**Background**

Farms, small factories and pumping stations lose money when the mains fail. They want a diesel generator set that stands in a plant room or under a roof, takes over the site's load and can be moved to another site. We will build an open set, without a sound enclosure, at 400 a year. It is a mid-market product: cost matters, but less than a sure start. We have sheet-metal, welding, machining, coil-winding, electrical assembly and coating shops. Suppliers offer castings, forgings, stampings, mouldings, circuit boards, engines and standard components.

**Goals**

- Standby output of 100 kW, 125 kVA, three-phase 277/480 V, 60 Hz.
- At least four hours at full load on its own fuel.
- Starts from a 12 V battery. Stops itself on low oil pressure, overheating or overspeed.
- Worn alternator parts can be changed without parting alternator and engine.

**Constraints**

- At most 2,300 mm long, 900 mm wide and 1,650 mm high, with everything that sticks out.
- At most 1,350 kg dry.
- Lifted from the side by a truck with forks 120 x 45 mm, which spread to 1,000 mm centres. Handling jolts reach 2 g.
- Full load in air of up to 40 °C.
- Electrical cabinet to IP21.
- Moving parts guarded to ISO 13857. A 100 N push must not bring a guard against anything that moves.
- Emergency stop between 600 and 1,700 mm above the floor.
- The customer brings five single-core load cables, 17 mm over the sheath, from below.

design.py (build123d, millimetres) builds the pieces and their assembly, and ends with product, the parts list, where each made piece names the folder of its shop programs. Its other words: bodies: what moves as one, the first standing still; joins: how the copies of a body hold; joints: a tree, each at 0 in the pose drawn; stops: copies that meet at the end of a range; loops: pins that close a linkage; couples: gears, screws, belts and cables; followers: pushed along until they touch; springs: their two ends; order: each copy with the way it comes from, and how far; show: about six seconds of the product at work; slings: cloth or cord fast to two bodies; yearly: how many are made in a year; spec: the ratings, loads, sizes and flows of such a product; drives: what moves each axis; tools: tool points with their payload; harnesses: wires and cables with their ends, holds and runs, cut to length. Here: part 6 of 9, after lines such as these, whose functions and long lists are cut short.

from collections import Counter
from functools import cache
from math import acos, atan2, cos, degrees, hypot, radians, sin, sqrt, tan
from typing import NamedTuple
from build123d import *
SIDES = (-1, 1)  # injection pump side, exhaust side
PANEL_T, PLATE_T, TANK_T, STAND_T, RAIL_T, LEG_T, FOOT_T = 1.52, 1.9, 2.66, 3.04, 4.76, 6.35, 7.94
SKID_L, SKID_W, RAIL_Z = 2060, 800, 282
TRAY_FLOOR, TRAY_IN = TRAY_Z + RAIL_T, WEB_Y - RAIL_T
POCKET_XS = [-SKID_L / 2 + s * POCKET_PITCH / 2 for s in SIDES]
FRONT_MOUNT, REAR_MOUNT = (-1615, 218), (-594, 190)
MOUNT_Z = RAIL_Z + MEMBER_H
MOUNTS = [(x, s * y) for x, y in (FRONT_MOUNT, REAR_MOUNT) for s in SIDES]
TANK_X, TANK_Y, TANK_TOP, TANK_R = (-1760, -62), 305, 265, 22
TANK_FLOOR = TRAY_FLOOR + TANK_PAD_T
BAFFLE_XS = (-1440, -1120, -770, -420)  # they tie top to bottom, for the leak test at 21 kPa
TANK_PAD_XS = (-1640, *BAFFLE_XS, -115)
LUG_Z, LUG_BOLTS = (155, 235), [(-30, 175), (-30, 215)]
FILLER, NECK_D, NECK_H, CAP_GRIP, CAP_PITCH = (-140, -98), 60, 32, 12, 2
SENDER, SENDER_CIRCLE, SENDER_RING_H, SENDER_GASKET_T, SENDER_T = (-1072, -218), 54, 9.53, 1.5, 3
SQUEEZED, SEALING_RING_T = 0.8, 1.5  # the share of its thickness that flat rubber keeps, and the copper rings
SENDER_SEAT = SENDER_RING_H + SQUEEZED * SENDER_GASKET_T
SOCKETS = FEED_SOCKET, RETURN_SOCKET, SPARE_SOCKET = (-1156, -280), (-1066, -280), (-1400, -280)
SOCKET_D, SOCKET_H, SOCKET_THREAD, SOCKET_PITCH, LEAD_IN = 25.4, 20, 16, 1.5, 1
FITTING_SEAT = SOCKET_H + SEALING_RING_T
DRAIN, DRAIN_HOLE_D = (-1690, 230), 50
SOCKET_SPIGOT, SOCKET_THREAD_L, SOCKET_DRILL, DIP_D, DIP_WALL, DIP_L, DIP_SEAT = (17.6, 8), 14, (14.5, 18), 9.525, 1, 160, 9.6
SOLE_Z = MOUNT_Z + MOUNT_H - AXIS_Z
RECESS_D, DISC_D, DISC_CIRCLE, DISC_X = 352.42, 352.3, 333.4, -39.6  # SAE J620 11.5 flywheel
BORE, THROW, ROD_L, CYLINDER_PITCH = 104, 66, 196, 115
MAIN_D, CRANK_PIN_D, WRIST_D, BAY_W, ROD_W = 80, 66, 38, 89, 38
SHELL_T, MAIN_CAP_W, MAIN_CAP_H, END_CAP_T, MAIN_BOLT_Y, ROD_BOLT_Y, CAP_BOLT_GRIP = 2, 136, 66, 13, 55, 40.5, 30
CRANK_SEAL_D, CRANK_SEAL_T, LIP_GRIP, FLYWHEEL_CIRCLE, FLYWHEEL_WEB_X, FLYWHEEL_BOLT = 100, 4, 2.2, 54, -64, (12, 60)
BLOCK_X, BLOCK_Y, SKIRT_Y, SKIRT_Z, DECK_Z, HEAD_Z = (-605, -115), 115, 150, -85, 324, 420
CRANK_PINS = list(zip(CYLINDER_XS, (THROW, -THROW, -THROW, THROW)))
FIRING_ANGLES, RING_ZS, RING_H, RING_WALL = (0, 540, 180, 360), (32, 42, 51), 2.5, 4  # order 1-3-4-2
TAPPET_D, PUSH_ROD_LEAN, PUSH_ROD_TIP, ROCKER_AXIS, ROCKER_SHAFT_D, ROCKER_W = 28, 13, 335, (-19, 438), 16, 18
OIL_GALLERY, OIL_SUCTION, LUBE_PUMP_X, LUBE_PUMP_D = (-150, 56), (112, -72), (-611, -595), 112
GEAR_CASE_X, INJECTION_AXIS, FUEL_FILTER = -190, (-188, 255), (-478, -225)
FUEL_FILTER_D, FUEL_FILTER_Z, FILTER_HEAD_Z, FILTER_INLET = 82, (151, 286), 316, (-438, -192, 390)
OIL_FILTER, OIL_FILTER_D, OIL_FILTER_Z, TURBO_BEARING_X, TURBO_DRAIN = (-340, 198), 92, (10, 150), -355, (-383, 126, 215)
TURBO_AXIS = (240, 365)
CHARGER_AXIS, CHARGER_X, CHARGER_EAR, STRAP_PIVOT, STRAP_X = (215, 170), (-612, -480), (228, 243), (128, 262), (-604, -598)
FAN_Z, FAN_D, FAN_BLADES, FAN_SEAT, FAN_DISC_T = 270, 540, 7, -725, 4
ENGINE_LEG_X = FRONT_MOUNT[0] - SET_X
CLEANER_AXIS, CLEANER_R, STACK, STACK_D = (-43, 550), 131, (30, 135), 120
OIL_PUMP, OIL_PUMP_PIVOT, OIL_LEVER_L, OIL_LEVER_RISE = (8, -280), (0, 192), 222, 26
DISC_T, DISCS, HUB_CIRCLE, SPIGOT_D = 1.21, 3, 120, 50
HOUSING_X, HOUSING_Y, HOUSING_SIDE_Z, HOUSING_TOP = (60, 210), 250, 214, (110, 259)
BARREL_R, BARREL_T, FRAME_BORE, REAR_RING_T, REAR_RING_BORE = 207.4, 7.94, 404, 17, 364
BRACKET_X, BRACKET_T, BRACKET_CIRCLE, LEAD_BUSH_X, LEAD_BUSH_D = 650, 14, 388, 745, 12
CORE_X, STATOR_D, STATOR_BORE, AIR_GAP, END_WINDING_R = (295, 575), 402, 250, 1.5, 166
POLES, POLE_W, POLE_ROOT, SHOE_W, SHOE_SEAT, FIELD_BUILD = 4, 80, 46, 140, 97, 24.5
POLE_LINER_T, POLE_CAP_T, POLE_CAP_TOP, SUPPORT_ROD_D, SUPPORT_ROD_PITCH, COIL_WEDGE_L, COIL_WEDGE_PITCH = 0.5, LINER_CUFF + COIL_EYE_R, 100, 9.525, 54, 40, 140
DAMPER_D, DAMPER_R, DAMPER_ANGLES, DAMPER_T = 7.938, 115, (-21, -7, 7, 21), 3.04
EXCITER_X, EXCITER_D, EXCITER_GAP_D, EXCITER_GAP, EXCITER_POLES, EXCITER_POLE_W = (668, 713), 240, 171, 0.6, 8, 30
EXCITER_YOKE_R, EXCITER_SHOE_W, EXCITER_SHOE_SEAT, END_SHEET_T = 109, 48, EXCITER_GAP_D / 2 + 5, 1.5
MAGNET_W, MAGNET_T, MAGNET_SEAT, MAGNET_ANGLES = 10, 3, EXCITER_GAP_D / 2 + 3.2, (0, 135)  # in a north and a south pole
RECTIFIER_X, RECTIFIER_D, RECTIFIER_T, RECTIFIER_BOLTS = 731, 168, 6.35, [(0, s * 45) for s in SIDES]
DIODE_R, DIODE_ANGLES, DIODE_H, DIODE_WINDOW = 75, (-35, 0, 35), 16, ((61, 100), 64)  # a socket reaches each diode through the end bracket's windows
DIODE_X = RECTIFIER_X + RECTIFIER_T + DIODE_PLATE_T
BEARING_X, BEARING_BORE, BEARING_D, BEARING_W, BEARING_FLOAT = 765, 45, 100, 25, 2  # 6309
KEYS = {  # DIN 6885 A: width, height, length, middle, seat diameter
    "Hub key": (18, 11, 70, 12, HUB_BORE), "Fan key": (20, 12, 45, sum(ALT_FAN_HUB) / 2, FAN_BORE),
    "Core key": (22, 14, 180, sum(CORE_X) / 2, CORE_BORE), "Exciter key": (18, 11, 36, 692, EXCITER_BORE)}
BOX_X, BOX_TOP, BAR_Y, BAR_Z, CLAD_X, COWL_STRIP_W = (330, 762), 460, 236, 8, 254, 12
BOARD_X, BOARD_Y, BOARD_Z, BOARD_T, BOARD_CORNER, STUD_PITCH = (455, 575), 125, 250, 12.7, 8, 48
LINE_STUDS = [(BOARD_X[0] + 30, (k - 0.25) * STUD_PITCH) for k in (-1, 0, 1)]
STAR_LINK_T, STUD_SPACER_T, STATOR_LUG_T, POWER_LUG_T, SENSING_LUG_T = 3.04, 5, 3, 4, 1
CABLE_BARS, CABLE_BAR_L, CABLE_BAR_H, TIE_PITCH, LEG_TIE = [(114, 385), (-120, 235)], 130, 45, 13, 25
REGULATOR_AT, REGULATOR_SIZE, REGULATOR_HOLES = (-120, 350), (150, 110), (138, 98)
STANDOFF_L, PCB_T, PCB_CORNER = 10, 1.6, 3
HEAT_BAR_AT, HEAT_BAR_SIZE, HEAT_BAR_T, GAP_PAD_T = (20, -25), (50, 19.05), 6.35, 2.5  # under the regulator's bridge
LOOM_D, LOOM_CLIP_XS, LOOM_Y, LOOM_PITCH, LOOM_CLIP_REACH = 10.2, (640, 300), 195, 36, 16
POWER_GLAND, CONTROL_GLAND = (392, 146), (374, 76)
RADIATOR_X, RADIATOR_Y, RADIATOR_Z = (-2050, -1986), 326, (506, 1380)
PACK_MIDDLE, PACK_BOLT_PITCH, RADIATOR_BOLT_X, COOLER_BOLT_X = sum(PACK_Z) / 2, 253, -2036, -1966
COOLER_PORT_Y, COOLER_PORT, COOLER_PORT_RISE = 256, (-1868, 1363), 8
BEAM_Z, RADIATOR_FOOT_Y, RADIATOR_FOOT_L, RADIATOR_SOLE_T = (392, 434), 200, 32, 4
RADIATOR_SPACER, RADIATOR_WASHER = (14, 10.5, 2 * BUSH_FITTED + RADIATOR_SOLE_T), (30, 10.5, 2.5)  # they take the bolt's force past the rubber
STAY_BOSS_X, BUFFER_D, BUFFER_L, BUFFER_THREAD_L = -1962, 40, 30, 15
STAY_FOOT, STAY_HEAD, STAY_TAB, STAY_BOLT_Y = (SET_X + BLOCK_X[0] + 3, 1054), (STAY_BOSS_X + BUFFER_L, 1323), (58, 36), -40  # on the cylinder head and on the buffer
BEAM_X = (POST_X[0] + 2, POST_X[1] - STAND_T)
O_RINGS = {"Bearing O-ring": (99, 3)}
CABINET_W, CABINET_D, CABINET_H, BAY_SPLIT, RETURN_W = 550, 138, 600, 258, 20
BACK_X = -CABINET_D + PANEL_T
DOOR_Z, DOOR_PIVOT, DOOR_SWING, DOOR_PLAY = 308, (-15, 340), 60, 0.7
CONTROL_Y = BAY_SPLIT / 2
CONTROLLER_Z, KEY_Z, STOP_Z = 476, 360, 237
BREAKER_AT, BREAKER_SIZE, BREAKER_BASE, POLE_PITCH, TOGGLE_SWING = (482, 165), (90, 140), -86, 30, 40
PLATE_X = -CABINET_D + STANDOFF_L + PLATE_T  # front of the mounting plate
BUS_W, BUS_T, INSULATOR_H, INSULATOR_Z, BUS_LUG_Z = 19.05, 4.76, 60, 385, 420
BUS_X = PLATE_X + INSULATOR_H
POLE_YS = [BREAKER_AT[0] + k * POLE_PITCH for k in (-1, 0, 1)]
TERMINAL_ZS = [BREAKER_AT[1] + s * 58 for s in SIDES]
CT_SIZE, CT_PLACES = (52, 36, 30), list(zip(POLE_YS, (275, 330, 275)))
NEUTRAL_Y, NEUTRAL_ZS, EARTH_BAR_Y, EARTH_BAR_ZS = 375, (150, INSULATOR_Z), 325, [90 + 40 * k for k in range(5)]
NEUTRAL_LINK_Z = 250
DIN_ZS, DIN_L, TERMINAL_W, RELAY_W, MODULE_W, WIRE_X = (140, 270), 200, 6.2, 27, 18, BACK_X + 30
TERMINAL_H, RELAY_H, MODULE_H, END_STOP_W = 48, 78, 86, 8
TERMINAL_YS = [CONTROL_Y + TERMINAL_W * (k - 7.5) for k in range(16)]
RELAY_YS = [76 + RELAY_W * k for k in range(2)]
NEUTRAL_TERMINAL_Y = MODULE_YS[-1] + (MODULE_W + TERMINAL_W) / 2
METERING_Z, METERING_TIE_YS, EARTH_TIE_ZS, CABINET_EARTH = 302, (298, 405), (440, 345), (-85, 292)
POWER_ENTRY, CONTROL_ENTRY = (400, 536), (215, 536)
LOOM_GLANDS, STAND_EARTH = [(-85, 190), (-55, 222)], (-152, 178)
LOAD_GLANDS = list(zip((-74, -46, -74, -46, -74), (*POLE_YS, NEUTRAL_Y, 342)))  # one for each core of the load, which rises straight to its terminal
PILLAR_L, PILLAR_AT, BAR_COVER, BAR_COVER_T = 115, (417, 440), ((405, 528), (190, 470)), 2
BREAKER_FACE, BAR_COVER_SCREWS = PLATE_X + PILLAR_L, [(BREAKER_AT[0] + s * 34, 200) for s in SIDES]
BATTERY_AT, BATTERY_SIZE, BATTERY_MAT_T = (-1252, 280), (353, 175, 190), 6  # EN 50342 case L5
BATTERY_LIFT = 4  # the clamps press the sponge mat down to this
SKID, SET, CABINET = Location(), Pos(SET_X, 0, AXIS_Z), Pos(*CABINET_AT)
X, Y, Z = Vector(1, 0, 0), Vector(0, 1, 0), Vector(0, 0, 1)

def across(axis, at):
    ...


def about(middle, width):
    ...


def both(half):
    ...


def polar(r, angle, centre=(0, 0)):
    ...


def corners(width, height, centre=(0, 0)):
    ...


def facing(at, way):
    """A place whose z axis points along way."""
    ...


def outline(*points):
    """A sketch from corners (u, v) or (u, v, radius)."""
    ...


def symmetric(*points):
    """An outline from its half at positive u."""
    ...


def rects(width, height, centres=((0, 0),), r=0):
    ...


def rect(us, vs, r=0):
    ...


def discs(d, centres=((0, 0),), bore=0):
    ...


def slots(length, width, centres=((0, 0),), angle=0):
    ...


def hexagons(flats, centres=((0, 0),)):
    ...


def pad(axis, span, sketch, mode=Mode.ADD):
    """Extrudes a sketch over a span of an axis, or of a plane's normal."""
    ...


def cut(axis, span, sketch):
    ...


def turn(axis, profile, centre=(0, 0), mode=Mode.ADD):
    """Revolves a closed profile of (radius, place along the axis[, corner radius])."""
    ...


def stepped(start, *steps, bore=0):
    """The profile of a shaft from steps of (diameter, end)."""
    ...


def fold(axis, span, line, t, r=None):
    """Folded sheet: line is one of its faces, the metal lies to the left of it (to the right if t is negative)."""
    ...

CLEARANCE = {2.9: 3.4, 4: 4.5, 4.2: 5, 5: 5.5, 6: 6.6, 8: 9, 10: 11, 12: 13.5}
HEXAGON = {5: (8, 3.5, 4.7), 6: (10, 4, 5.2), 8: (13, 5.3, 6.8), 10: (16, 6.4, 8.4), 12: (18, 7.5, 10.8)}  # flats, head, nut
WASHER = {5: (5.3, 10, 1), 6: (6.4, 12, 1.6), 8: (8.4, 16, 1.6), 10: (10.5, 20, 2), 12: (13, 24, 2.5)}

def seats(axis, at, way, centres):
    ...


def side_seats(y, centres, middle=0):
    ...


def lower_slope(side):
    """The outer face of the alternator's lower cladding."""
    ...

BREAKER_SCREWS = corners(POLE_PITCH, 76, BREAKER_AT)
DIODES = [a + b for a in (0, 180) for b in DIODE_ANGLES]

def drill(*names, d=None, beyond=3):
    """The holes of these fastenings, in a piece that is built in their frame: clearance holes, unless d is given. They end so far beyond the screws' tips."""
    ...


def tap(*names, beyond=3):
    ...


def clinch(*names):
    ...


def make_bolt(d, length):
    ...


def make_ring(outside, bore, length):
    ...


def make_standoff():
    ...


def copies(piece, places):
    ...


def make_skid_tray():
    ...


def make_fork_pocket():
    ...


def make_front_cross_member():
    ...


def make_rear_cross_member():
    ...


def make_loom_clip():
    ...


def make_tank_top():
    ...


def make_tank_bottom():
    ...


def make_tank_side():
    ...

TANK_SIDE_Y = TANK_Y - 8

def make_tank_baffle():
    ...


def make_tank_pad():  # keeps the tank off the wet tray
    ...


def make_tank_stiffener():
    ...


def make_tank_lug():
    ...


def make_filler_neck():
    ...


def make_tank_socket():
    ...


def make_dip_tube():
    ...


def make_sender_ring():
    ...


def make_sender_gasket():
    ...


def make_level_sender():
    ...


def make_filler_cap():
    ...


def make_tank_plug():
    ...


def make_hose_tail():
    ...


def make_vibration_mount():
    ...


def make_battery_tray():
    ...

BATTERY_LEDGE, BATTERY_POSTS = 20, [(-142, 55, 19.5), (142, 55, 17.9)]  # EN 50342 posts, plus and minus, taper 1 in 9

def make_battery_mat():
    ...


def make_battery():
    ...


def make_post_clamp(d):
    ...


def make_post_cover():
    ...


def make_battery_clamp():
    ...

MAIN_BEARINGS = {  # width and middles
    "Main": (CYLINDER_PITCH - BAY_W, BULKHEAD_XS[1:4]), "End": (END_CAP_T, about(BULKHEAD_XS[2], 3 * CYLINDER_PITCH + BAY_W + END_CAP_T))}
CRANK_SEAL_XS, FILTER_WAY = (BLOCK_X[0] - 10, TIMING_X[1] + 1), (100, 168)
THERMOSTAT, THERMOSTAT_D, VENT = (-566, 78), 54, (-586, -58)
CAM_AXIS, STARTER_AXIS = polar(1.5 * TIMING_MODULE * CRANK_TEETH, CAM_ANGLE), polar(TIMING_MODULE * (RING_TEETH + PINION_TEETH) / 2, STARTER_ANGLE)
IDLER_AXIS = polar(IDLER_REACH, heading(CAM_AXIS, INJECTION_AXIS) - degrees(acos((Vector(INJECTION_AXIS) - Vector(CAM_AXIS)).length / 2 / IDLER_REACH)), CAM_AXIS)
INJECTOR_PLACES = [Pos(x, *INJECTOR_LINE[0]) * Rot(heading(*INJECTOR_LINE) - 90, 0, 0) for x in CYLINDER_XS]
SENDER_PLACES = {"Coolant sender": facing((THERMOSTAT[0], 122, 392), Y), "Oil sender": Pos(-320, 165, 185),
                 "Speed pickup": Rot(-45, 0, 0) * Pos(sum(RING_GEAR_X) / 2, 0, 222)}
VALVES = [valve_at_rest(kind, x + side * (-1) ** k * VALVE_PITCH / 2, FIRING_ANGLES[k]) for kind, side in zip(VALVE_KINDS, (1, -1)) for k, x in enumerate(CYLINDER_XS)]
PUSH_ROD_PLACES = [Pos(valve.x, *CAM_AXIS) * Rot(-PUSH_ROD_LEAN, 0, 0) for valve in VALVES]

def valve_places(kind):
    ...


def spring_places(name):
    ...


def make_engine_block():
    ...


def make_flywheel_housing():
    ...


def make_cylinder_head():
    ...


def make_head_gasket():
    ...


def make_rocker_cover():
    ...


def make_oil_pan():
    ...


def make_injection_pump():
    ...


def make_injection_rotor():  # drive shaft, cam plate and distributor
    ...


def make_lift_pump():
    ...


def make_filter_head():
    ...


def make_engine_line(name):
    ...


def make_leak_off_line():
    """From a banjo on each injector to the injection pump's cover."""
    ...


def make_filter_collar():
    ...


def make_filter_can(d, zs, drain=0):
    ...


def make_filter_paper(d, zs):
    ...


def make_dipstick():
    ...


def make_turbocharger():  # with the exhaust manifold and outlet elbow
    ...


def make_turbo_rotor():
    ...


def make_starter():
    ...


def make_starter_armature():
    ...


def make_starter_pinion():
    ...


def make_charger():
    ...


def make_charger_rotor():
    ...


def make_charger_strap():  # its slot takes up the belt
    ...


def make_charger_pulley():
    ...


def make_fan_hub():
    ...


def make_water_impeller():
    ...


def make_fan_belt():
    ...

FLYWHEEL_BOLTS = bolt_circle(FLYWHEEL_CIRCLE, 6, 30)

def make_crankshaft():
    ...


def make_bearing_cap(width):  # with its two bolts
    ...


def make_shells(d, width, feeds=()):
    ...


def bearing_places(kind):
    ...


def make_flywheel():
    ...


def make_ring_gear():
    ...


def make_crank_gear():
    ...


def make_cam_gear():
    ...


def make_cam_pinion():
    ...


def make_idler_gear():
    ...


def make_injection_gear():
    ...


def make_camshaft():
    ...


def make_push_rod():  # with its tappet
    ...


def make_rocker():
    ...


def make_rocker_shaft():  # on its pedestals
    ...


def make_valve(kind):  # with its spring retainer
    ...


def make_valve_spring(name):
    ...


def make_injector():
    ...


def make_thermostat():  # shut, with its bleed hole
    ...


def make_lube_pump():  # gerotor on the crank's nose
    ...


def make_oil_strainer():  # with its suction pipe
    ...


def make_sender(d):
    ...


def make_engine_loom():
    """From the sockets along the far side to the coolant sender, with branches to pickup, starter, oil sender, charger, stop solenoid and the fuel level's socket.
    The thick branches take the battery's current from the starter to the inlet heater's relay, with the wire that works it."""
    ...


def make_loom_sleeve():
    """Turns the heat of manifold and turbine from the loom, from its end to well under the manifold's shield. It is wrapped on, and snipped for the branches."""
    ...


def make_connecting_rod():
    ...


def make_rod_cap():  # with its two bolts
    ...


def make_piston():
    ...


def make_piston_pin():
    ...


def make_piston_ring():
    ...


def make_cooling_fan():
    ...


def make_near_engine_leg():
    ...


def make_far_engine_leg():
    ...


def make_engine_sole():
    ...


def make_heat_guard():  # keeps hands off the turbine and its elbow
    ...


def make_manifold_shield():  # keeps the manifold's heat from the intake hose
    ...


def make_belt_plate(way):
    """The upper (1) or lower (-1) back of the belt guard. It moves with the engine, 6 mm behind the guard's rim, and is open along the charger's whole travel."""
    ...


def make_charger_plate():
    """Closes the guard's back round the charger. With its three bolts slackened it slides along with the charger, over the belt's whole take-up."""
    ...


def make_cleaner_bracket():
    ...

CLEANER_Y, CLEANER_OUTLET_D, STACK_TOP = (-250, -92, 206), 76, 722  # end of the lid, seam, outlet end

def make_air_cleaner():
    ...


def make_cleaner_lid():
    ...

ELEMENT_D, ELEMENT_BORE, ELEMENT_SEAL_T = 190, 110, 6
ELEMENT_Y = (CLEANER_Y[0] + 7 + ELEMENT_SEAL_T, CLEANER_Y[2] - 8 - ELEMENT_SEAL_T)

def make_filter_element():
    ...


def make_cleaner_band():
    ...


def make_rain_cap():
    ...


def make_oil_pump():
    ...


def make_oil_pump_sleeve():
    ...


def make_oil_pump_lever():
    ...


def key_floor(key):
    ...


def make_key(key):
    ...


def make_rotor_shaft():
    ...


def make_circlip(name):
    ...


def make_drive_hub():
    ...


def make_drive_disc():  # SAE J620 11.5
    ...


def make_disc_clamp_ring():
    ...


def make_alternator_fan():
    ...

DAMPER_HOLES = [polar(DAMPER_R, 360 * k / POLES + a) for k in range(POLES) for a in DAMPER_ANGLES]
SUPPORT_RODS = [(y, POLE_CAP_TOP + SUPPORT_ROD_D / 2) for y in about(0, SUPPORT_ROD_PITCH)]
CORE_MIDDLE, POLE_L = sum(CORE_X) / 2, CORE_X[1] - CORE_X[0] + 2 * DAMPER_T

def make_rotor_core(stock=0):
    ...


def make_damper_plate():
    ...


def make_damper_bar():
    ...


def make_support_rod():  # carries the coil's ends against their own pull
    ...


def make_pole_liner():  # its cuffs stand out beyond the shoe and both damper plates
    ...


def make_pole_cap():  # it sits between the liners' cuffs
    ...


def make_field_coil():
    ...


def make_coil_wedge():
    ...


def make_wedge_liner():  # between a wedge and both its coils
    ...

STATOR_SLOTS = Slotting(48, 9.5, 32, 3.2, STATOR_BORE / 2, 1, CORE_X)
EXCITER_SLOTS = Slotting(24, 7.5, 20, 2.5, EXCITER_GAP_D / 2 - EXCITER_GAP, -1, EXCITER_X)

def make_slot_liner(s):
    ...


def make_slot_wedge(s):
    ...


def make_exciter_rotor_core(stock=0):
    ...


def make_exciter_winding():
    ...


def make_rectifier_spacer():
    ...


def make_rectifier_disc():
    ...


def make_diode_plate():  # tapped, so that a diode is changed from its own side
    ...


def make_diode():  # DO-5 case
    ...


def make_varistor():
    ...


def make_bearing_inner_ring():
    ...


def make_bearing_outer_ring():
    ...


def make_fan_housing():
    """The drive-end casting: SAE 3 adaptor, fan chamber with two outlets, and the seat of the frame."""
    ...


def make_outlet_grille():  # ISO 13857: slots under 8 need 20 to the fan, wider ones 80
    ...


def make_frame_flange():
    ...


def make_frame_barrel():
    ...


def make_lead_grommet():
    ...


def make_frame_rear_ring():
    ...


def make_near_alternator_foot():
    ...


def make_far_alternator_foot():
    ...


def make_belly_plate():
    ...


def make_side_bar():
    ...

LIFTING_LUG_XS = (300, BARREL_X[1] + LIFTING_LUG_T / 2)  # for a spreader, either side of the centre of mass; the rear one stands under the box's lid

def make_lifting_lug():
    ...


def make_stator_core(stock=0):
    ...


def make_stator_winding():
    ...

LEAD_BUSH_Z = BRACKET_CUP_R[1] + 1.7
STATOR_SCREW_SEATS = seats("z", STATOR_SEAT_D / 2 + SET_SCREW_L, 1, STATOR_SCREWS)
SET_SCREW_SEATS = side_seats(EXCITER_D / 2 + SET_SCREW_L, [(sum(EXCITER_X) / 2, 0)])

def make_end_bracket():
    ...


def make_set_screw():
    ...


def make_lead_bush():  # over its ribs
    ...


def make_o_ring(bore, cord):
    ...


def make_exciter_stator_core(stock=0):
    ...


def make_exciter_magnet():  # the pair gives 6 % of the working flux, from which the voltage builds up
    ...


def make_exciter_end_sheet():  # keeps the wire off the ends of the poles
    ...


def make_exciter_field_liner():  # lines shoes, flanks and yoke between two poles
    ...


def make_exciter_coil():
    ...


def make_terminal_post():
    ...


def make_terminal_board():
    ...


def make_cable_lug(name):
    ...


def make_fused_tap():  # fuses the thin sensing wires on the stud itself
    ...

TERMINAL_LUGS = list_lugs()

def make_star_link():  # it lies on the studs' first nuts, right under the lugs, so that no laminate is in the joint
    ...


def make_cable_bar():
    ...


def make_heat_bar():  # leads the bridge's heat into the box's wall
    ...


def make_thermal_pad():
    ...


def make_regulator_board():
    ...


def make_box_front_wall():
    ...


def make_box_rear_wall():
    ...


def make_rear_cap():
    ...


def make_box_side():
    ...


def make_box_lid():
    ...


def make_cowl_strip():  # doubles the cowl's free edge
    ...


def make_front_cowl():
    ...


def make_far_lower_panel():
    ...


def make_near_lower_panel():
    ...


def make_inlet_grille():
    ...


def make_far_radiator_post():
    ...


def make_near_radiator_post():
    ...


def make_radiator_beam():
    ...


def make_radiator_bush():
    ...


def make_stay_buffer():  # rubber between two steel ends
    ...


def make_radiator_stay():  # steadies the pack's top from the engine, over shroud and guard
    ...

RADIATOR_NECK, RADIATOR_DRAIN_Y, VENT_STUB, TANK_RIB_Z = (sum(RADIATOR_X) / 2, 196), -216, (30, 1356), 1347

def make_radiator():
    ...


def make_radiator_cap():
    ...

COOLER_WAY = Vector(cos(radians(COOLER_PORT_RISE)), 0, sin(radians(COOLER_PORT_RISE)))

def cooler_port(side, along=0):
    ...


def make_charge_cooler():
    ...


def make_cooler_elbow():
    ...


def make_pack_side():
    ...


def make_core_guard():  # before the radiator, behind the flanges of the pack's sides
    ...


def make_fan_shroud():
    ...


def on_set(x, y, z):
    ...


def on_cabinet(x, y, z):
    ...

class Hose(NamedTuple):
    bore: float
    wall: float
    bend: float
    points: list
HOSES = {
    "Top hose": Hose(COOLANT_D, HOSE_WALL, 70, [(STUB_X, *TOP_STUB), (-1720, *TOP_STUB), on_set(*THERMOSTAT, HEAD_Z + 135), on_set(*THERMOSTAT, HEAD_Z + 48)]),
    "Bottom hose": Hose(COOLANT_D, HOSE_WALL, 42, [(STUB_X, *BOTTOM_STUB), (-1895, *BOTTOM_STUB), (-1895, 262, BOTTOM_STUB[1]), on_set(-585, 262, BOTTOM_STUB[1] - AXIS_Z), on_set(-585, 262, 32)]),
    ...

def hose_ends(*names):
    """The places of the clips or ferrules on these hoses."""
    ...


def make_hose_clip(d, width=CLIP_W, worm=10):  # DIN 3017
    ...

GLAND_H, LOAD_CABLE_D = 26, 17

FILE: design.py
def make_gland_plug():  # shuts the gland until the load's cable is fitted
    with BuildPart() as p:
        turn("z", stepped(6, (LOAD_CABLE_D, GLAND_H), (LOAD_CABLE_D + 5, GLAND_H + 3)))
        cut("z", (6, GLAND_H), discs(LOAD_CABLE_D - 6))
    return p.part


def conduit_points(gland, entry, rise, *arch):
    start, end = on_set(*gland, BOX_TOP + PANEL_T + 6), on_cabinet(-CABINET_D - 6, *entry)
    return [start, start + Z * rise, *arch, end - X * 90, end]


CONDUITS = {"Power conduit": Hose(36, 3.25, 70, conduit_points(POWER_GLAND, POWER_ENTRY, 68, (-540, 112, 1214), (-420, 80, 1230))),
            "Control conduit": Hose(16.6, 2.3, 50, conduit_points(CONTROL_GLAND, CONTROL_ENTRY, 54, (-545, 42, 1206), (-400, -12, 1236)))}
HOSES |= CONDUITS


def make_mounting_plate():
    with BuildPart() as p:
        pad("x", (PLATE_X - PLATE_T, PLATE_X), rects(240, 464, [((BAY_SPLIT + CABINET_W) / 2, 265)], 4))
        cut("x", (PLATE_X - PLATE_T, PLATE_X), discs(6, [(y, z) for y in METERING_TIE_YS for z in about(METERING_Z, 12)]))  # for cable ties
        cut("x", (PLATE_X - PLATE_T, PLATE_X), discs(6, [(y, z) for z in EARTH_TIE_ZS for y in about(EARTH_BAR_Y, 12)]))
        drill("mounting plate", "insulator feet", "pillar foot")
        clinch("earth bar")
    return p.part


def make_breaker_bracket():
    low, high = about(BREAKER_AT[1], 110)
    foot = PLATE_X + PLATE_T
    with BuildPart() as p:
        fold("y", about(BREAKER_AT[0], 80), [(foot, low - 20), (foot, low), (BREAKER_BASE, low), (BREAKER_BASE, high), (foot, high), (foot, high + 20)], PLATE_T)
        clinch("breaker")
    return p.part


TOGGLE_PIVOT = (-14, BREAKER_AT[1])


def make_breaker():
    y, z = BREAKER_AT
    with BuildPart() as p:
        pad("x", (BREAKER_BASE, BREAKER_FACE), rects(*BREAKER_SIZE, [BREAKER_AT], 3))
        pad("x", (BREAKER_FACE, 2), rects(32, 66, [BREAKER_AT], 2))
        cut("x", (BUS_X, 0), rects(25, 26, [(pole, end) for pole in POLE_YS for end in TERMINAL_ZS]))
        cut("y", about(y, 12.4), outline((-24, z - 9), (-14, z - 9), (2, z - 16), (2, z + 16), (-14, z + 9), (-24, z + 9)))
        cut("y", about(y, 24.4), discs(6.2, [TOGGLE_PIVOT]))
        cut("x", (BREAKER_BASE + 14, 0), discs(9, BREAKER_SCREWS))
        drill("breaker")
        tap("line terminals", "load terminals", "bar cover")
    return p.part


def make_breaker_toggle():
    with BuildPart() as p:
        pad("y", both(6), slots(50, 9, [(20.5, 0)]))
        pad("y", both(12), discs(6))
    return p.part


BUS_BARS = {  # heights of the holes, and their diameter
    "Line bar": ((TERMINAL_ZS[1], INSULATOR_Z, BUS_LUG_Z), CLEARANCE[8]),
    "Neutral bar": ((TERMINAL_ZS[0], *NEUTRAL_ZS, NEUTRAL_LINK_Z, BUS_LUG_Z), CLEARANCE[8]), "Earth bar": (EARTH_BAR_ZS, CLEARANCE[6])}


def bus_span(holes):
    return min(holes) - 12, max(holes) + 12


def make_bus_bar(holes, hole_d):
    with BuildPart() as p:
        pad("x", (0, BUS_T), rect(both(BUS_W / 2), bus_span(holes)))
        cut("x", (0, BUS_T), discs(hole_d, [(0, z) for z in holes]))
    return p.part


def make_line_bar():
    return make_bus_bar(*BUS_BARS["Line bar"])


def make_neutral_bar():
    return make_bus_bar(*BUS_BARS["Neutral bar"])


def make_earth_bar():
    return make_bus_bar(*BUS_BARS["Earth bar"])


def make_insulator():
    with BuildPart() as p:
        pad("z", (0, INSULATOR_H), discs(22))
        pad("z", about(INSULATOR_H / 2, 24), hexagons(24))
        for span in ((0, 18), (INSULATOR_H - 18, INSULATOR_H)):
            cut("z", span, discs(8))
    return p.part


def make_bar_cover():  # over the bars, which are live with the breaker off
    xs = (BREAKER_FACE, BREAKER_FACE + BAR_COVER_T)
    with BuildPart() as p:
        pad("x", xs, rect(*BAR_COVER, 6))
        cut("x", xs, rects(36, 70, [BREAKER_AT], 3))
        drill("bar cover", "pillar head")
    return p.part


def make_cover_pillar():
    with BuildPart() as p:
        pad("z", (0, PILLAR_L), hexagons(12))
        for span in ((0, 12), (PILLAR_L - 12, PILLAR_L)):
            cut("z", span, discs(4))
    return p.part


def make_current_transformer():
    with BuildPart() as p:
        pad("z", both(CT_SIZE[2] / 2), rects(*CT_SIZE[:2], [(BUS_T / 2, 0)], 6))
        cut("z", both(CT_SIZE[2] / 2), rect((0, BUS_T + 1), both(BUS_W / 2 + 0.75)))
        pad("x", (BUS_T, BUS_T + 2), discs(4, [(0, s * 9) for s in SIDES]))  # tips of its clamping screws
    return p.part


def make_din_rail():  # EN 60715, 35 x 7.5
    with BuildPart() as p:
        pad("y", both(DIN_L / 2), Rot(0, 0, -90) * symmetric((13.5, 0), (13.5, 6.5), (17.5, 6.5), (17.5, 7.5), (12.5, 7.5), (12.5, 1)))
        cut("x", (0, 1), slots(15, 5.3, [(25 * (k - 3.5), 0) for k in range(8)]))
    return p.part


def make_rail_device(width, height, depth, nose=0, below=1, above=1):
    """A device with a DIN foot, from the front of the rail's lips, and so many screw terminals below and above"""
    with BuildPart() as p:
        pad("y", both(width / 2 - 0.05), rect((-4.5, depth), both(height / 2), 2))
        if nose:
            pad("y", both(width / 2 - 0.05), rect((depth - 4, nose), both(22.5), 2))
            pad("y", both(width / 2 - 3), outline((nose - 1, -2), (nose + 7, 6, 1), (nose + 5, 10, 1), (nose - 1, 8)))  # toggle
        cut("y", both(width), rect((-1.1, 0), both(17.6)))
        cut("y", both(width), rect((-4.5, 0), both(16.5)))
        for s, count in zip(SIDES, (below, above)):
            ys = [TERMINAL_W * (k - (count - 1) / 2) for k in range(count)]
            if ys:
                cut("z", (s * height / 2, s * (height / 2 - 1)), rects(9, 4.6, [(WIRE_X - BACK_X - 7.5, y) for y in ys]))
                cut("x", (depth - 5, depth), discs(4.6, [(y, s * (height / 2 - 9)) for y in ys]))
    return p.part


# ---------------------------------------------------------------- Assembly

DRAIN_PLACE = facing((*DRAIN, TANK_FLOOR), -Z)


def on_tank(centre, above=0):
    return Pos(*centre, TANK_TOP + above)


def along_shaft(x):
    return SET * across("x", x).location


def round_shaft(x, count):
    return [SET * Pos(x, 0, 0) * Rot(360 * k / count, 0, 0) for k in range(count)]


def on_poles(*places):
    return [pole * place for pole in round_shaft(CORE_MIDDLE, POLES) for place in places]


def key_place(key):
    return SET * Pos(KEYS[key][3], 0, key_floor(key))


def on_rail(k, ys):
    return [CABINET * Pos(BACK_X + 7.5, y, DIN_ZS[k]) for y in ys]


SOCKET_PLACES = [*map(on_tank, SOCKETS), DRAIN_PLACE]
BIG_ENDS, SMALL_ENDS = ([SET * Pos(x, 0, z + rise) for x, z in CRANK_PINS] for rise in (0, ROD_L))
STOP_SWITCH, KEY_SWITCH = CABINET * Pos(0, CONTROL_Y, STOP_Z), CABINET * Pos(0, CONTROL_Y, KEY_Z)
WEDGE_PLACES = [place for x in about(CORE_MIDDLE, COIL_WEDGE_PITCH) for place in round_shaft(x, POLES)]
DIODE_PLACES = [along_shaft(DIODE_X) * Pos(*polar(DIODE_R, a)) * Rot(0, 0, a + 30) for a in DIODES]
BATTERY_FLOOR = Pos(*BATTERY_AT, RAIL_Z + STAND_T)
BATTERY = BATTERY_FLOOR * Pos(0, 0, BATTERY_LIFT)
POST_CLAMPS = [BATTERY * Pos(x, y, BATTERY_SIZE[2] - 17) * Rot(0, 0, a) for (x, y, _), a in zip(BATTERY_POSTS, (0, 180))]
LOOM_CLIPS = [SET * Pos(x, LOOM_Y, SOLE_Z + FOOT_T) * Rot(0, 0, a) * Pos(0, LOOM_PITCH / 2, 0) for x in LOOM_CLIP_XS for a in (180, 0)]
DOOR_PINS = [CABINET * seat for seat in side_seats(CONTROL_Y, [DOOR_PIVOT], CONTROL_Y)]
RADIATOR_FEET = [Pos(sum(BEAM_X) / 2, s * RADIATOR_FOOT_Y, BEAM_Z[1]) for s in SIDES]
SMALL_HOSE_ENDS, SMALL_CLIP_ANGLES = hose_ends("Feed hose", "Return hose", "Oil hose"), (0, 180, -90, -90, 90)
COUPLERS = [facing(cooler_port(s), COOLER_WAY) for s in SIDES]
GLAND_PLACES = {
    50: [SET * Pos(*POWER_GLAND, BOX_TOP + PANEL_T), CABINET * facing((-CABINET_D, *POWER_ENTRY), -X)],
    25: [SET * Pos(*CONTROL_GLAND, BOX_TOP + PANEL_T), CABINET * facing((-CABINET_D, *CONTROL_ENTRY), -X)],
    20: [CABINET * facing((*centre, 0), -Z) for centre in LOOM_GLANDS]}
LOAD_GLAND_PLACES = [CABINET * seat for seat in seats("z", PANEL_T, -1, LOAD_GLANDS)]
END_STOP_YS = [about(CONTROL_Y, len(TERMINAL_YS) * TERMINAL_W + END_STOP_W), (RELAY_YS[0] - (RELAY_W + END_STOP_W) / 2, NEUTRAL_TERMINAL_Y + (TERMINAL_W + END_STOP_W) / 2)]

if __name__ == "__main__":
    assembly = Compound(children=[
        SKID * make_skid_tray(),  # Skid tray-1
        *copies(make_fork_pocket(), [Pos(x, 0, 0) for x in POCKET_XS]),  # Fork pocket
        Pos(FRONT_MOUNT[0], 0, RAIL_Z) * make_front_cross_member(),  # Front cross member-1
        Pos(REAR_MOUNT[0], 0, RAIL_Z) * make_rear_cross_member(),  # Rear cross member-1
        *copies(make_vibration_mount(), [Pos(*centre, MOUNT_Z) for centre in MOUNTS]),  # Vibration mount
        SKID * make_tank_bottom(),  # Tank bottom-1
        SKID * make_tank_top(),  # Tank top-1
        *copies(make_tank_side(), [Pos(0, s * TANK_SIDE_Y, 0) for s in SIDES]),  # Tank side
        *copies(make_tank_baffle(), [Pos(x, 0, 0) for x in BAFFLE_XS]),  # Tank baffle
        SKID * make_tank_stiffener(),  # Tank stiffener-1
        *copies(make_tank_lug(), [wall * Pos(0, 0, sum(LUG_Z) / 2) * Rot(a, 0, 0) for wall in (SKID, Pos(sum(TANK_X), 0, 0) * Rot(0, 0, 180)) for a in (180, 0)]),  # Tank lug
        *copies(make_tank_pad(), [Pos(x, 0, TRAY_FLOOR) for x in TANK_PAD_XS]),  # Tank pad
        on_tank(FILLER) * make_filler_neck(),  # Filler neck-1
        on_tank(FILLER, NECK_H) * make_filler_cap(),  # Filler cap-1
        *copies(make_tank_socket(), SOCKET_PLACES),  # Tank socket
        *copies(make_dip_tube(), [on_tank(centre, -DIP_L) for centre in SOCKETS]),  # Dip tube
        *copies(make_ring(SOCKET_THREAD + 4, SOCKET_THREAD + 0.2, SEALING_RING_T), [place * Pos(0, 0, SOCKET_H) for place in SOCKET_PLACES]),  # Sealing washer
        on_tank(SPARE_SOCKET, FITTING_SEAT) * make_tank_plug(),  # Tank plug-1
        DRAIN_PLACE * Pos(0, 0, FITTING_SEAT) * make_tank_plug(),  # Tank plug-2
        *copies(make_hose_tail(), [on_tank(centre, FITTING_SEAT) for centre in (FEED_SOCKET, RETURN_SOCKET)]),  # Hose tail
        on_tank(SENDER) * make_sender_ring(),  # Sender ring-1
        on_tank(SENDER, SENDER_RING_H) * make_sender_gasket(),  # Sender gasket-1
        on_tank(SENDER, SENDER_SEAT) * make_level_sender(),  # Level sender-1
        SKID * make_battery_tray(),  # Battery tray-1
        BATTERY_FLOOR * make_battery_mat(),  # Battery mat-1
        BATTERY * make_battery(),  # Battery-1
        *copies(make_battery_clamp(), [BATTERY_FLOOR * Pos(0, -20, 0) * Rot(0, 0, a) for a in (180, 0)]),  # Battery clamp
        POST_CLAMPS[0] * make_post_clamp(BATTERY_POSTS[0][2]),  # Plus post clamp-1
        POST_CLAMPS[1] * make_post_clamp(BATTERY_POSTS[1][2]),  # Minus post clamp-1
        POST_CLAMPS[0] * make_post_cover(),  # Post cover-1

        SET * make_engine_block(),  # Engine block-1
        SET * make_flywheel_housing(),  # Flywheel housing-1
        SET * make_cylinder_head(),  # Cylinder head-1
        SET * make_rocker_cover(),  # Rocker cover-1
        SET * make_oil_pan(),  # Oil pan-1
        SET * make_injection_pump(),  # Injection pump-1
        SET * make_lift_pump(),  # Lift pump-1
        SET * make_engine_line("Supply line"),  # Supply line-1
        SET * make_engine_line("Filter line"),  # Filter line-1
        SET * make_engine_line("Filter hose"),  # Filter hose-1
        SET * make_engine_line("Return line"),  # Return line-1
        SET * make_engine_line("Boost hose"),  # Boost hose-1
        SET * make_engine_line("Turbo feed line"),  # Turbo feed line-1
        SET * make_engine_line("Turbo drain line"),  # Turbo drain line-1
        SET * make_leak_off_line(),  # Leak-off line-1
        SET * make_filter_head(),  # Filter head-1
        SET * make_filter_collar(),  # Filter collar-1
        SET * Pos(*FUEL_FILTER) * make_filter_can(FUEL_FILTER_D, FUEL_FILTER_Z, drain=11),  # Fuel filter-1
        SET * Pos(*FUEL_FILTER) * make_filter_paper(FUEL_FILTER_D, FUEL_FILTER_Z),  # Fuel filter paper-1
        SET * Pos(*OIL_FILTER) * make_filter_can(OIL_FILTER_D, OIL_FILTER_Z),  # Oil filter-1
        SET * Pos(*OIL_FILTER) * make_filter_paper(OIL_FILTER_D, OIL_FILTER_Z),  # Oil filter paper-1
        SET * make_dipstick(),  # Dipstick-1
        SET * make_turbocharger(),  # Turbocharger-1
        SET * make_starter(),  # Starter-1
        SET * Pos(0, *STARTER_AXIS) * make_starter_armature(),  # Starter armature-1
        SET * make_charger(),  # Charger-1
        SET * Pos(0, *CHARGER_AXIS) * make_charger_rotor(),  # Charger rotor-1
        SET * make_charger_strap(),  # Charger strap-1
        SET * Pos(0, *CHARGER_AXIS) * make_charger_pulley(),  # Charger pulley-1
        SET * make_fan_hub(),  # Fan hub-1
        SET * make_fan_belt(),  # Fan belt-1
        SET * make_crankshaft(),  # Crankshaft-1
        SET * make_flywheel(),  # Flywheel-1
        *copies(make_bolt(*FLYWHEEL_BOLT), [SET * seat for seat in seats("x", FLYWHEEL_WEB_X, 1, FLYWHEEL_BOLTS)]),  # Flywheel bolt
        *copies(make_bearing_cap(MAIN_BEARINGS["Main"][0]), bearing_places("Main")),  # Main cap
        *copies(make_bearing_cap(END_CAP_T), bearing_places("End")),  # End main cap
        *copies(make_shells(MAIN_D, MAIN_BEARINGS["Main"][0], (OIL_GALLERY, FILTER_WAY)), bearing_places("Main")),  # Main shells
        *copies(make_shells(MAIN_D, END_CAP_T), bearing_places("End")),  # End main shells
        *copies(make_ring(CRANK_SEAL_D, MAIN_D - LIP_GRIP, CRANK_SEAL_T), map(along_shaft, CRANK_SEAL_XS)),  # Crank seal
        *copies(make_connecting_rod(), BIG_ENDS),  # Connecting rod
        *copies(make_rod_cap(), BIG_ENDS),  # Rod cap
        *copies(make_shells(CRANK_PIN_D, ROD_W - 4), BIG_ENDS),  # Rod shells
        *copies(make_piston(), SMALL_ENDS),  # Piston
        *copies(make_piston_pin(), SMALL_ENDS),  # Piston pin
        *copies(make_piston_ring(), [SET * Pos(x, 0, z + ROD_L + groove) for x, z in CRANK_PINS for groove in RING_ZS]),  # Piston ring
        SET * make_head_gasket(),  # Head gasket-1
        SET * make_ring_gear(),  # Ring gear-1
        SET * Pos(0, *STARTER_AXIS) * make_starter_pinion(),  # Starter pinion-1
        SET * make_crank_gear(),  # Crank gear-1
        SET * Pos(0, *CAM_AXIS) * make_camshaft(),  # Camshaft-1
        SET * Pos(0, *CAM_AXIS) * make_cam_gear(),  # Cam gear-1
        SET * Pos(0, *CAM_AXIS) * make_cam_pinion(),  # Cam pinion-1
        SET * Pos(0, *IDLER_AXIS) * make_idler_gear(),  # Idler gear-1
        SET * Pos(0, *INJECTION_AXIS) * make_injection_gear(),  # Injection gear-1
        SET * Pos(0, *INJECTION_AXIS) * make_injection_rotor(),  # Injection rotor-1
        *copies(make_push_rod(), [SET * place * Pos(0, 0, valve.rise) for valve, place in zip(VALVES, PUSH_ROD_PLACES)]),  # Push rod
        SET * make_rocker_shaft(),  # Rocker shaft-1
        *copies(make_rocker(), [SET * Pos(valve.x, *ROCKER_AXIS) * Rot(-valve.tilt, 0, 0) * Pos(0, *ROCKER_AXIS).inverse() for valve in VALVES]),  # Rocker

        *copies(make_valve("inlet"), valve_places("inlet")),  # Inlet valve
        *copies(make_valve("exhaust"), valve_places("exhaust")),  # Exhaust valve
        *copies(make_valve_spring("Valve spring"), spring_places("Valve spring")),  # Valve spring
        *copies(make_valve_spring("Open valve spring"), spring_places("Open valve spring")),  # Open valve spring
        *copies(make_injector(), [SET * place for place in INJECTOR_PLACES]),  # Injector
        SET * Pos(0, *TURBO_AXIS) * make_turbo_rotor(),  # Turbo rotor-1
        SET * Pos(0, 0, FAN_Z) * make_water_impeller(),  # Water impeller-1
        SET * Pos(*THERMOSTAT, HEAD_Z) * make_thermostat(),  # Thermostat-1
        SET * make_lube_pump(),  # Lube pump-1
        SET * make_oil_strainer(),  # Oil strainer-1
        SET * SENDER_PLACES["Coolant sender"] * make_sender(18),  # Coolant sender-1
        SET * SENDER_PLACES["Oil sender"] * make_sender(40),  # Oil sender-1
        SET * SENDER_PLACES["Speed pickup"] * make_sender(17),  # Speed pickup-1
        SET * make_engine_loom(),  # Engine loom-1
        SET * make_loom_sleeve(),  # Loom sleeve-1
        SET * Pos(FAN_SEAT, 0, FAN_Z) * make_cooling_fan(),  # Cooling fan-1
        SET * make_near_engine_leg(),  # Near engine leg-1
        SET * make_far_engine_leg(),  # Far engine leg-1
        *copies(make_engine_sole(), [SET * Pos(ENGINE_LEG_X, 0, SOLE_Z) * Rot(0, 0, a) * Pos(0, -FRONT_MOUNT[1], 0) for a in (0, 180)]),  # Engine sole
        SET * make_heat_guard(),  # Heat guard-1
        SET * make_manifold_shield(),  # Manifold shield-1
        SET * make_belt_plate(1),  # Upper belt plate-1
        SET * make_belt_plate(-1),  # Lower belt plate-1
        SET * make_charger_plate(),  # Charger plate-1
        SET * make_cleaner_bracket(),  # Cleaner bracket-1
        SET * make_air_cleaner(),  # Air cleaner-1
        SET * make_cleaner_lid(),  # Cleaner lid-1
        SET * make_filter_element(),  # Filter element-1
        *copies(make_ring(ELEMENT_D - 20, ELEMENT_BORE, ELEMENT_SEAL_T), [SET * seats("y", y, s, [CLEANER_AXIS])[0] for y, s in zip(ELEMENT_Y, SIDES)]),  # Element pad
        SET * make_cleaner_band(),  # Cleaner band-1
        SET * Pos(*STACK, STACK_TOP) * make_rain_cap(),  # Rain cap-1
        SET * Pos(*STACK, STACK_TOP - 22) * Rot(0, 0, 130) * make_hose_clip(STACK_D + 6, 20),  # Rain cap clip-1
        SET * make_oil_pump(),  # Oil pump-1
        SET * Pos(*OIL_PUMP, 71) * make_oil_pump_sleeve(),  # Oil pump sleeve-1
        SET * Pos(OIL_PUMP_PIVOT[0], OIL_PUMP[1] - 36, OIL_PUMP_PIVOT[1]) * make_oil_pump_lever(),  # Oil pump lever-1

        SET * make_rotor_shaft(),  # Rotor shaft-1
        key_place("Hub key") * make_key("Hub key"),  # Hub key-1
        key_place("Fan key") * make_key("Fan key"),  # Fan key-1
        key_place("Core key") * make_key("Core key"),  # Core key-1
        key_place("Exciter key") * make_key("Exciter key"),  # Exciter key-1
        SET * make_drive_hub(),  # Drive hub-1
        *copies(make_drive_disc(), [SET * Pos(DISC_X + k * DISC_T, 0, 0) for k in range(DISCS)]),  # Drive disc
        SET * make_disc_clamp_ring(),  # Disc clamp ring-1
        SET * make_alternator_fan(),  # Alternator fan-1
        SET * make_circlip("Fan circlip"),  # Fan circlip-1
        SET * make_rotor_core(),  # Rotor core-1
        *copies(make_damper_plate(), [SET * Pos(x, 0, 0) for x in (CORE_X[0] - DAMPER_T, CORE_X[1])]),  # Damper plate
        *copies(make_damper_bar(), [SET * Pos(CORE_MIDDLE, *centre) for centre in DAMPER_HOLES]),  # Damper bar
        *copies(make_pole_liner(), on_poles(*[Rot(0, 0, a) for a in (0, 180)])),  # Pole liner
        *copies(make_pole_cap(), [place for a in (180, 0) for place in on_poles(Rot(0, 0, a) * Pos(POLE_L / 2, 0, 0))]),  # Pole cap
        *copies(make_support_rod(), on_poles(*[Pos(0, *centre) for centre in SUPPORT_RODS])),  # Support rod
        *copies(make_field_coil(), round_shaft(CORE_MIDDLE, POLES)),  # Field coil
        *copies(make_wedge_liner(), WEDGE_PLACES),  # Wedge liner
        *copies(make_coil_wedge(), WEDGE_PLACES),  # Coil wedge
        SET * make_exciter_rotor_core(),  # Exciter rotor core-1
        *copies(make_slot_liner(EXCITER_SLOTS), round_shaft(0, EXCITER_SLOTS.count)),  # Exciter slot liner
        SET * make_exciter_winding(),  # Exciter winding-1
        *copies(make_slot_wedge(EXCITER_SLOTS), round_shaft(0, EXCITER_SLOTS.count)),  # Exciter slot wedge
        SET * make_circlip("Exciter circlip"),  # Exciter circlip-1
        *copies(make_rectifier_spacer(), [along_shaft(EXCITER_X[1]) * Pos(*centre) for centre in RECTIFIER_BOLTS]),  # Rectifier spacer
        along_shaft(RECTIFIER_X) * make_rectifier_disc(),  # Rectifier disc-1
        *copies(make_diode_plate(), round_shaft(RECTIFIER_X + RECTIFIER_T, 2)),  # Diode plate
        *copies(make_diode(), DIODE_PLACES[:3]),  # Forward diode
        *copies(make_diode(), DIODE_PLACES[3:]),  # Reverse diode
        along_shaft(RECTIFIER_X + RECTIFIER_T) * make_varistor(),  # Varistor-1
        along_shaft(BEARING_X) * make_bearing_inner_ring(),  # Bearing inner ring-1
        along_shaft(BEARING_X) * make_bearing_outer_ring(),  # Bearing outer ring-1
        SET * make_circlip("Bearing circlip"),  # Bearing circlip-1
        along_shaft(BEARING_X + BEARING_W / 2) * make_o_ring(*O_RINGS["Bearing O-ring"]),  # Bearing O-ring-1
        SET * make_fan_housing(),  # Fan housing-1
        *copies(make_outlet_grille(), [SET * Pos(0, s * (HOUSING_Y + PANEL_T / 2), 0) for s in SIDES]),  # Outlet grille
        SET * make_frame_barrel(),  # Frame barrel-1
        SET * make_frame_flange(),  # Frame flange-1
        SET * make_frame_rear_ring(),  # Frame rear ring-1
        SET * make_near_alternator_foot(),  # Near alternator foot-1
        SET * make_far_alternator_foot(),  # Far alternator foot-1
        *copies(make_loom_clip(), LOOM_CLIPS),  # Loom clip
        SET * make_belly_plate(),  # Belly plate-1
        *copies(make_side_bar(), [SET * Pos(0, 0, BAR_Z) * Rot(a, 0, 0) for a in (180, 0)]),  # Side bar
        *copies(make_lifting_lug(), [SET * Pos(x, 0, BARREL_R) for x in LIFTING_LUG_XS]),  # Lifting lug
        SET * make_stator_core(),  # Stator core-1
        *copies(make_slot_liner(STATOR_SLOTS), round_shaft(0, STATOR_SLOTS.count)),  # Stator slot liner
        SET * make_stator_winding(),  # Stator winding-1
        *copies(make_slot_wedge(STATOR_SLOTS), round_shaft(0, STATOR_SLOTS.count)),  # Stator slot wedge
        SET * make_lead_grommet(),  # Lead grommet-1
        SET * make_end_bracket(),  # End bracket-1
        SET * Pos(LEAD_BUSH_X, 0, LEAD_BUSH_Z) * make_lead_bush(),  # Lead bush-1
        SET * make_exciter_stator_core(),  # Exciter stator core-1
        *copies(make_exciter_magnet(), [SET * Rot(a, 0, 0) for a in MAGNET_ANGLES]),  # Exciter magnet
        *copies(make_exciter_end_sheet(), [SET * Pos(x, 0, 0) for x in (EXCITER_X[0] - END_SHEET_T, EXCITER_X[1])]),  # Exciter end sheet
        *copies(make_exciter_field_liner(), round_shaft(sum(EXCITER_X) / 2, EXCITER_POLES)),  # Exciter field liner
        *copies(make_set_screw(), [SET * seat for seat in (*SET_SCREW_SEATS, *STATOR_SCREW_SEATS)]),  # Set screw, thread lock
        *copies(make_exciter_coil(), round_shaft(sum(EXCITER_X) / 2, EXCITER_POLES)),  # Exciter coil
        *copies(make_terminal_post(), [SET * Pos(sum(BOARD_X) / 2, 0, 0) * Rot(0, 0, a) for a in (180, 0)]),  # Terminal post
        SET * make_terminal_board(),  # Terminal board-1
        SET * make_star_link(),  # Star link-1
        *copies(make_ring(WASHER[10][1], WASHER[10][0], STUD_SPACER_T), [SET * Pos(*stud, BOARD_Z + BOARD_T + HEXAGON[10][2]) for stud in LINE_STUDS]),  # Stud spacer
        *copies(make_cable_lug("Stator lug"), [lug.place for lug in TERMINAL_LUGS.values() if lug.piece == "Stator lug"]),  # Stator lug
        *copies(make_cable_lug("Power lug"), [lug.place for lug in TERMINAL_LUGS.values() if lug.piece == "Power lug"]),  # Power lug
        *copies(make_cable_lug("Sensing lug"), [lug.place for lug in TERMINAL_LUGS.values() if lug.piece == "Sensing lug"]),  # Sensing lug
        *copies(make_fused_tap(), [lug.place for lug in TERMINAL_LUGS.values() if lug.piece == "Fused tap"]),  # Fused tap
        *copies(make_fused_tap(), [lug.place for lug in TERMINAL_LUGS.values() if lug.piece == "Metering tap"]),  # Metering tap
        SET * make_box_front_wall(),  # Box front wall-1
        *copies(make_cable_bar(), [SET * Pos(BOX_X[0] + PANEL_T, *centre) for centre in CABLE_BARS]),  # Cable bar
        SET * make_box_rear_wall(),  # Box rear wall-1
        *copies(make_box_side(), [SET * Pos(0, s * (BAR_Y + 1.5 * PANEL_T), 0) for s in SIDES]),  # Box side
        SET * make_box_lid(),  # Box lid-1
        SET * make_rear_cap(),  # Rear cap-1
        SET * make_front_cowl(),  # Front cowl-1
        SET * make_cowl_strip(),  # Cowl strip-1
        SET * make_near_lower_panel(),  # Near lower panel-1
        SET * make_far_lower_panel(),  # Far lower panel-1
        *copies(make_inlet_grille(), [SET * lower_slope(s).offset(s * PANEL_T / 2).location for s in SIDES]),  # Inlet grille
        *copies(make_standoff(), [along_shaft(BOX_X[0]) * Pos(*centre) for centre in corners(*REGULATOR_HOLES, REGULATOR_AT)]),  # Standoff
        along_shaft(BOX_X[0] + STANDOFF_L) * Pos(*REGULATOR_AT) * make_regulator_board(),  # Regulator board-1
        along_shaft(BOX_X[0] + PANEL_T) * Pos(*REGULATOR_AT) * Pos(*HEAT_BAR_AT) * make_heat_bar(),  # Heat bar-1
        along_shaft(BOX_X[0] + PANEL_T + HEAT_BAR_T) * Pos(*REGULATOR_AT) * Pos(*HEAT_BAR_AT) * make_thermal_pad(),  # Thermal pad-1

        SKID * make_near_radiator_post(),  # Near radiator post-1
        SKID * make_far_radiator_post(),  # Far radiator post-1
        SKID * make_radiator_beam(),  # Radiator beam-1
        *copies(make_radiator_bush(), [foot * Pos(0, 0, RADIATOR_SPACER[2] / 2) * Rot(a, 0, 0) * Pos(0, 0, RADIATOR_SOLE_T / 2) for a in (180, 0) for foot in RADIATOR_FEET]),  # Radiator bush
        *copies(make_ring(*RADIATOR_SPACER), RADIATOR_FEET),  # Radiator spacer
        *copies(make_ring(*RADIATOR_WASHER), [foot * Pos(0, 0, RADIATOR_SPACER[2]) for foot in RADIATOR_FEET]),  # Radiator washer
        facing((STAY_BOSS_X, STAY_BOLT_Y, STAY_HEAD[1]), X) * make_stay_buffer(),  # Stay buffer-1
        SKID * make_radiator_stay(),  # Radiator stay-1
        SKID * make_radiator(),  # Radiator-1
        Pos(*RADIATOR_NECK, RADIATOR_Z[1] + 26) * make_radiator_cap(),  # Radiator cap-1
        SKID * make_charge_cooler(),  # Charge cooler-1
        *copies(make_cooler_elbow(), [Pos(0, s * COOLER_PORT_Y, 0) for s in SIDES]),  # Cooler elbow
        SKID * make_core_guard(),  # Core guard-1
        *copies(make_pack_side(), [Pos(0, 0, PACK_MIDDLE) * Rot(a, 0, 0) for a in (180, 0)]),  # Pack side
        SKID * make_fan_shroud(),  # Fan shroud-1
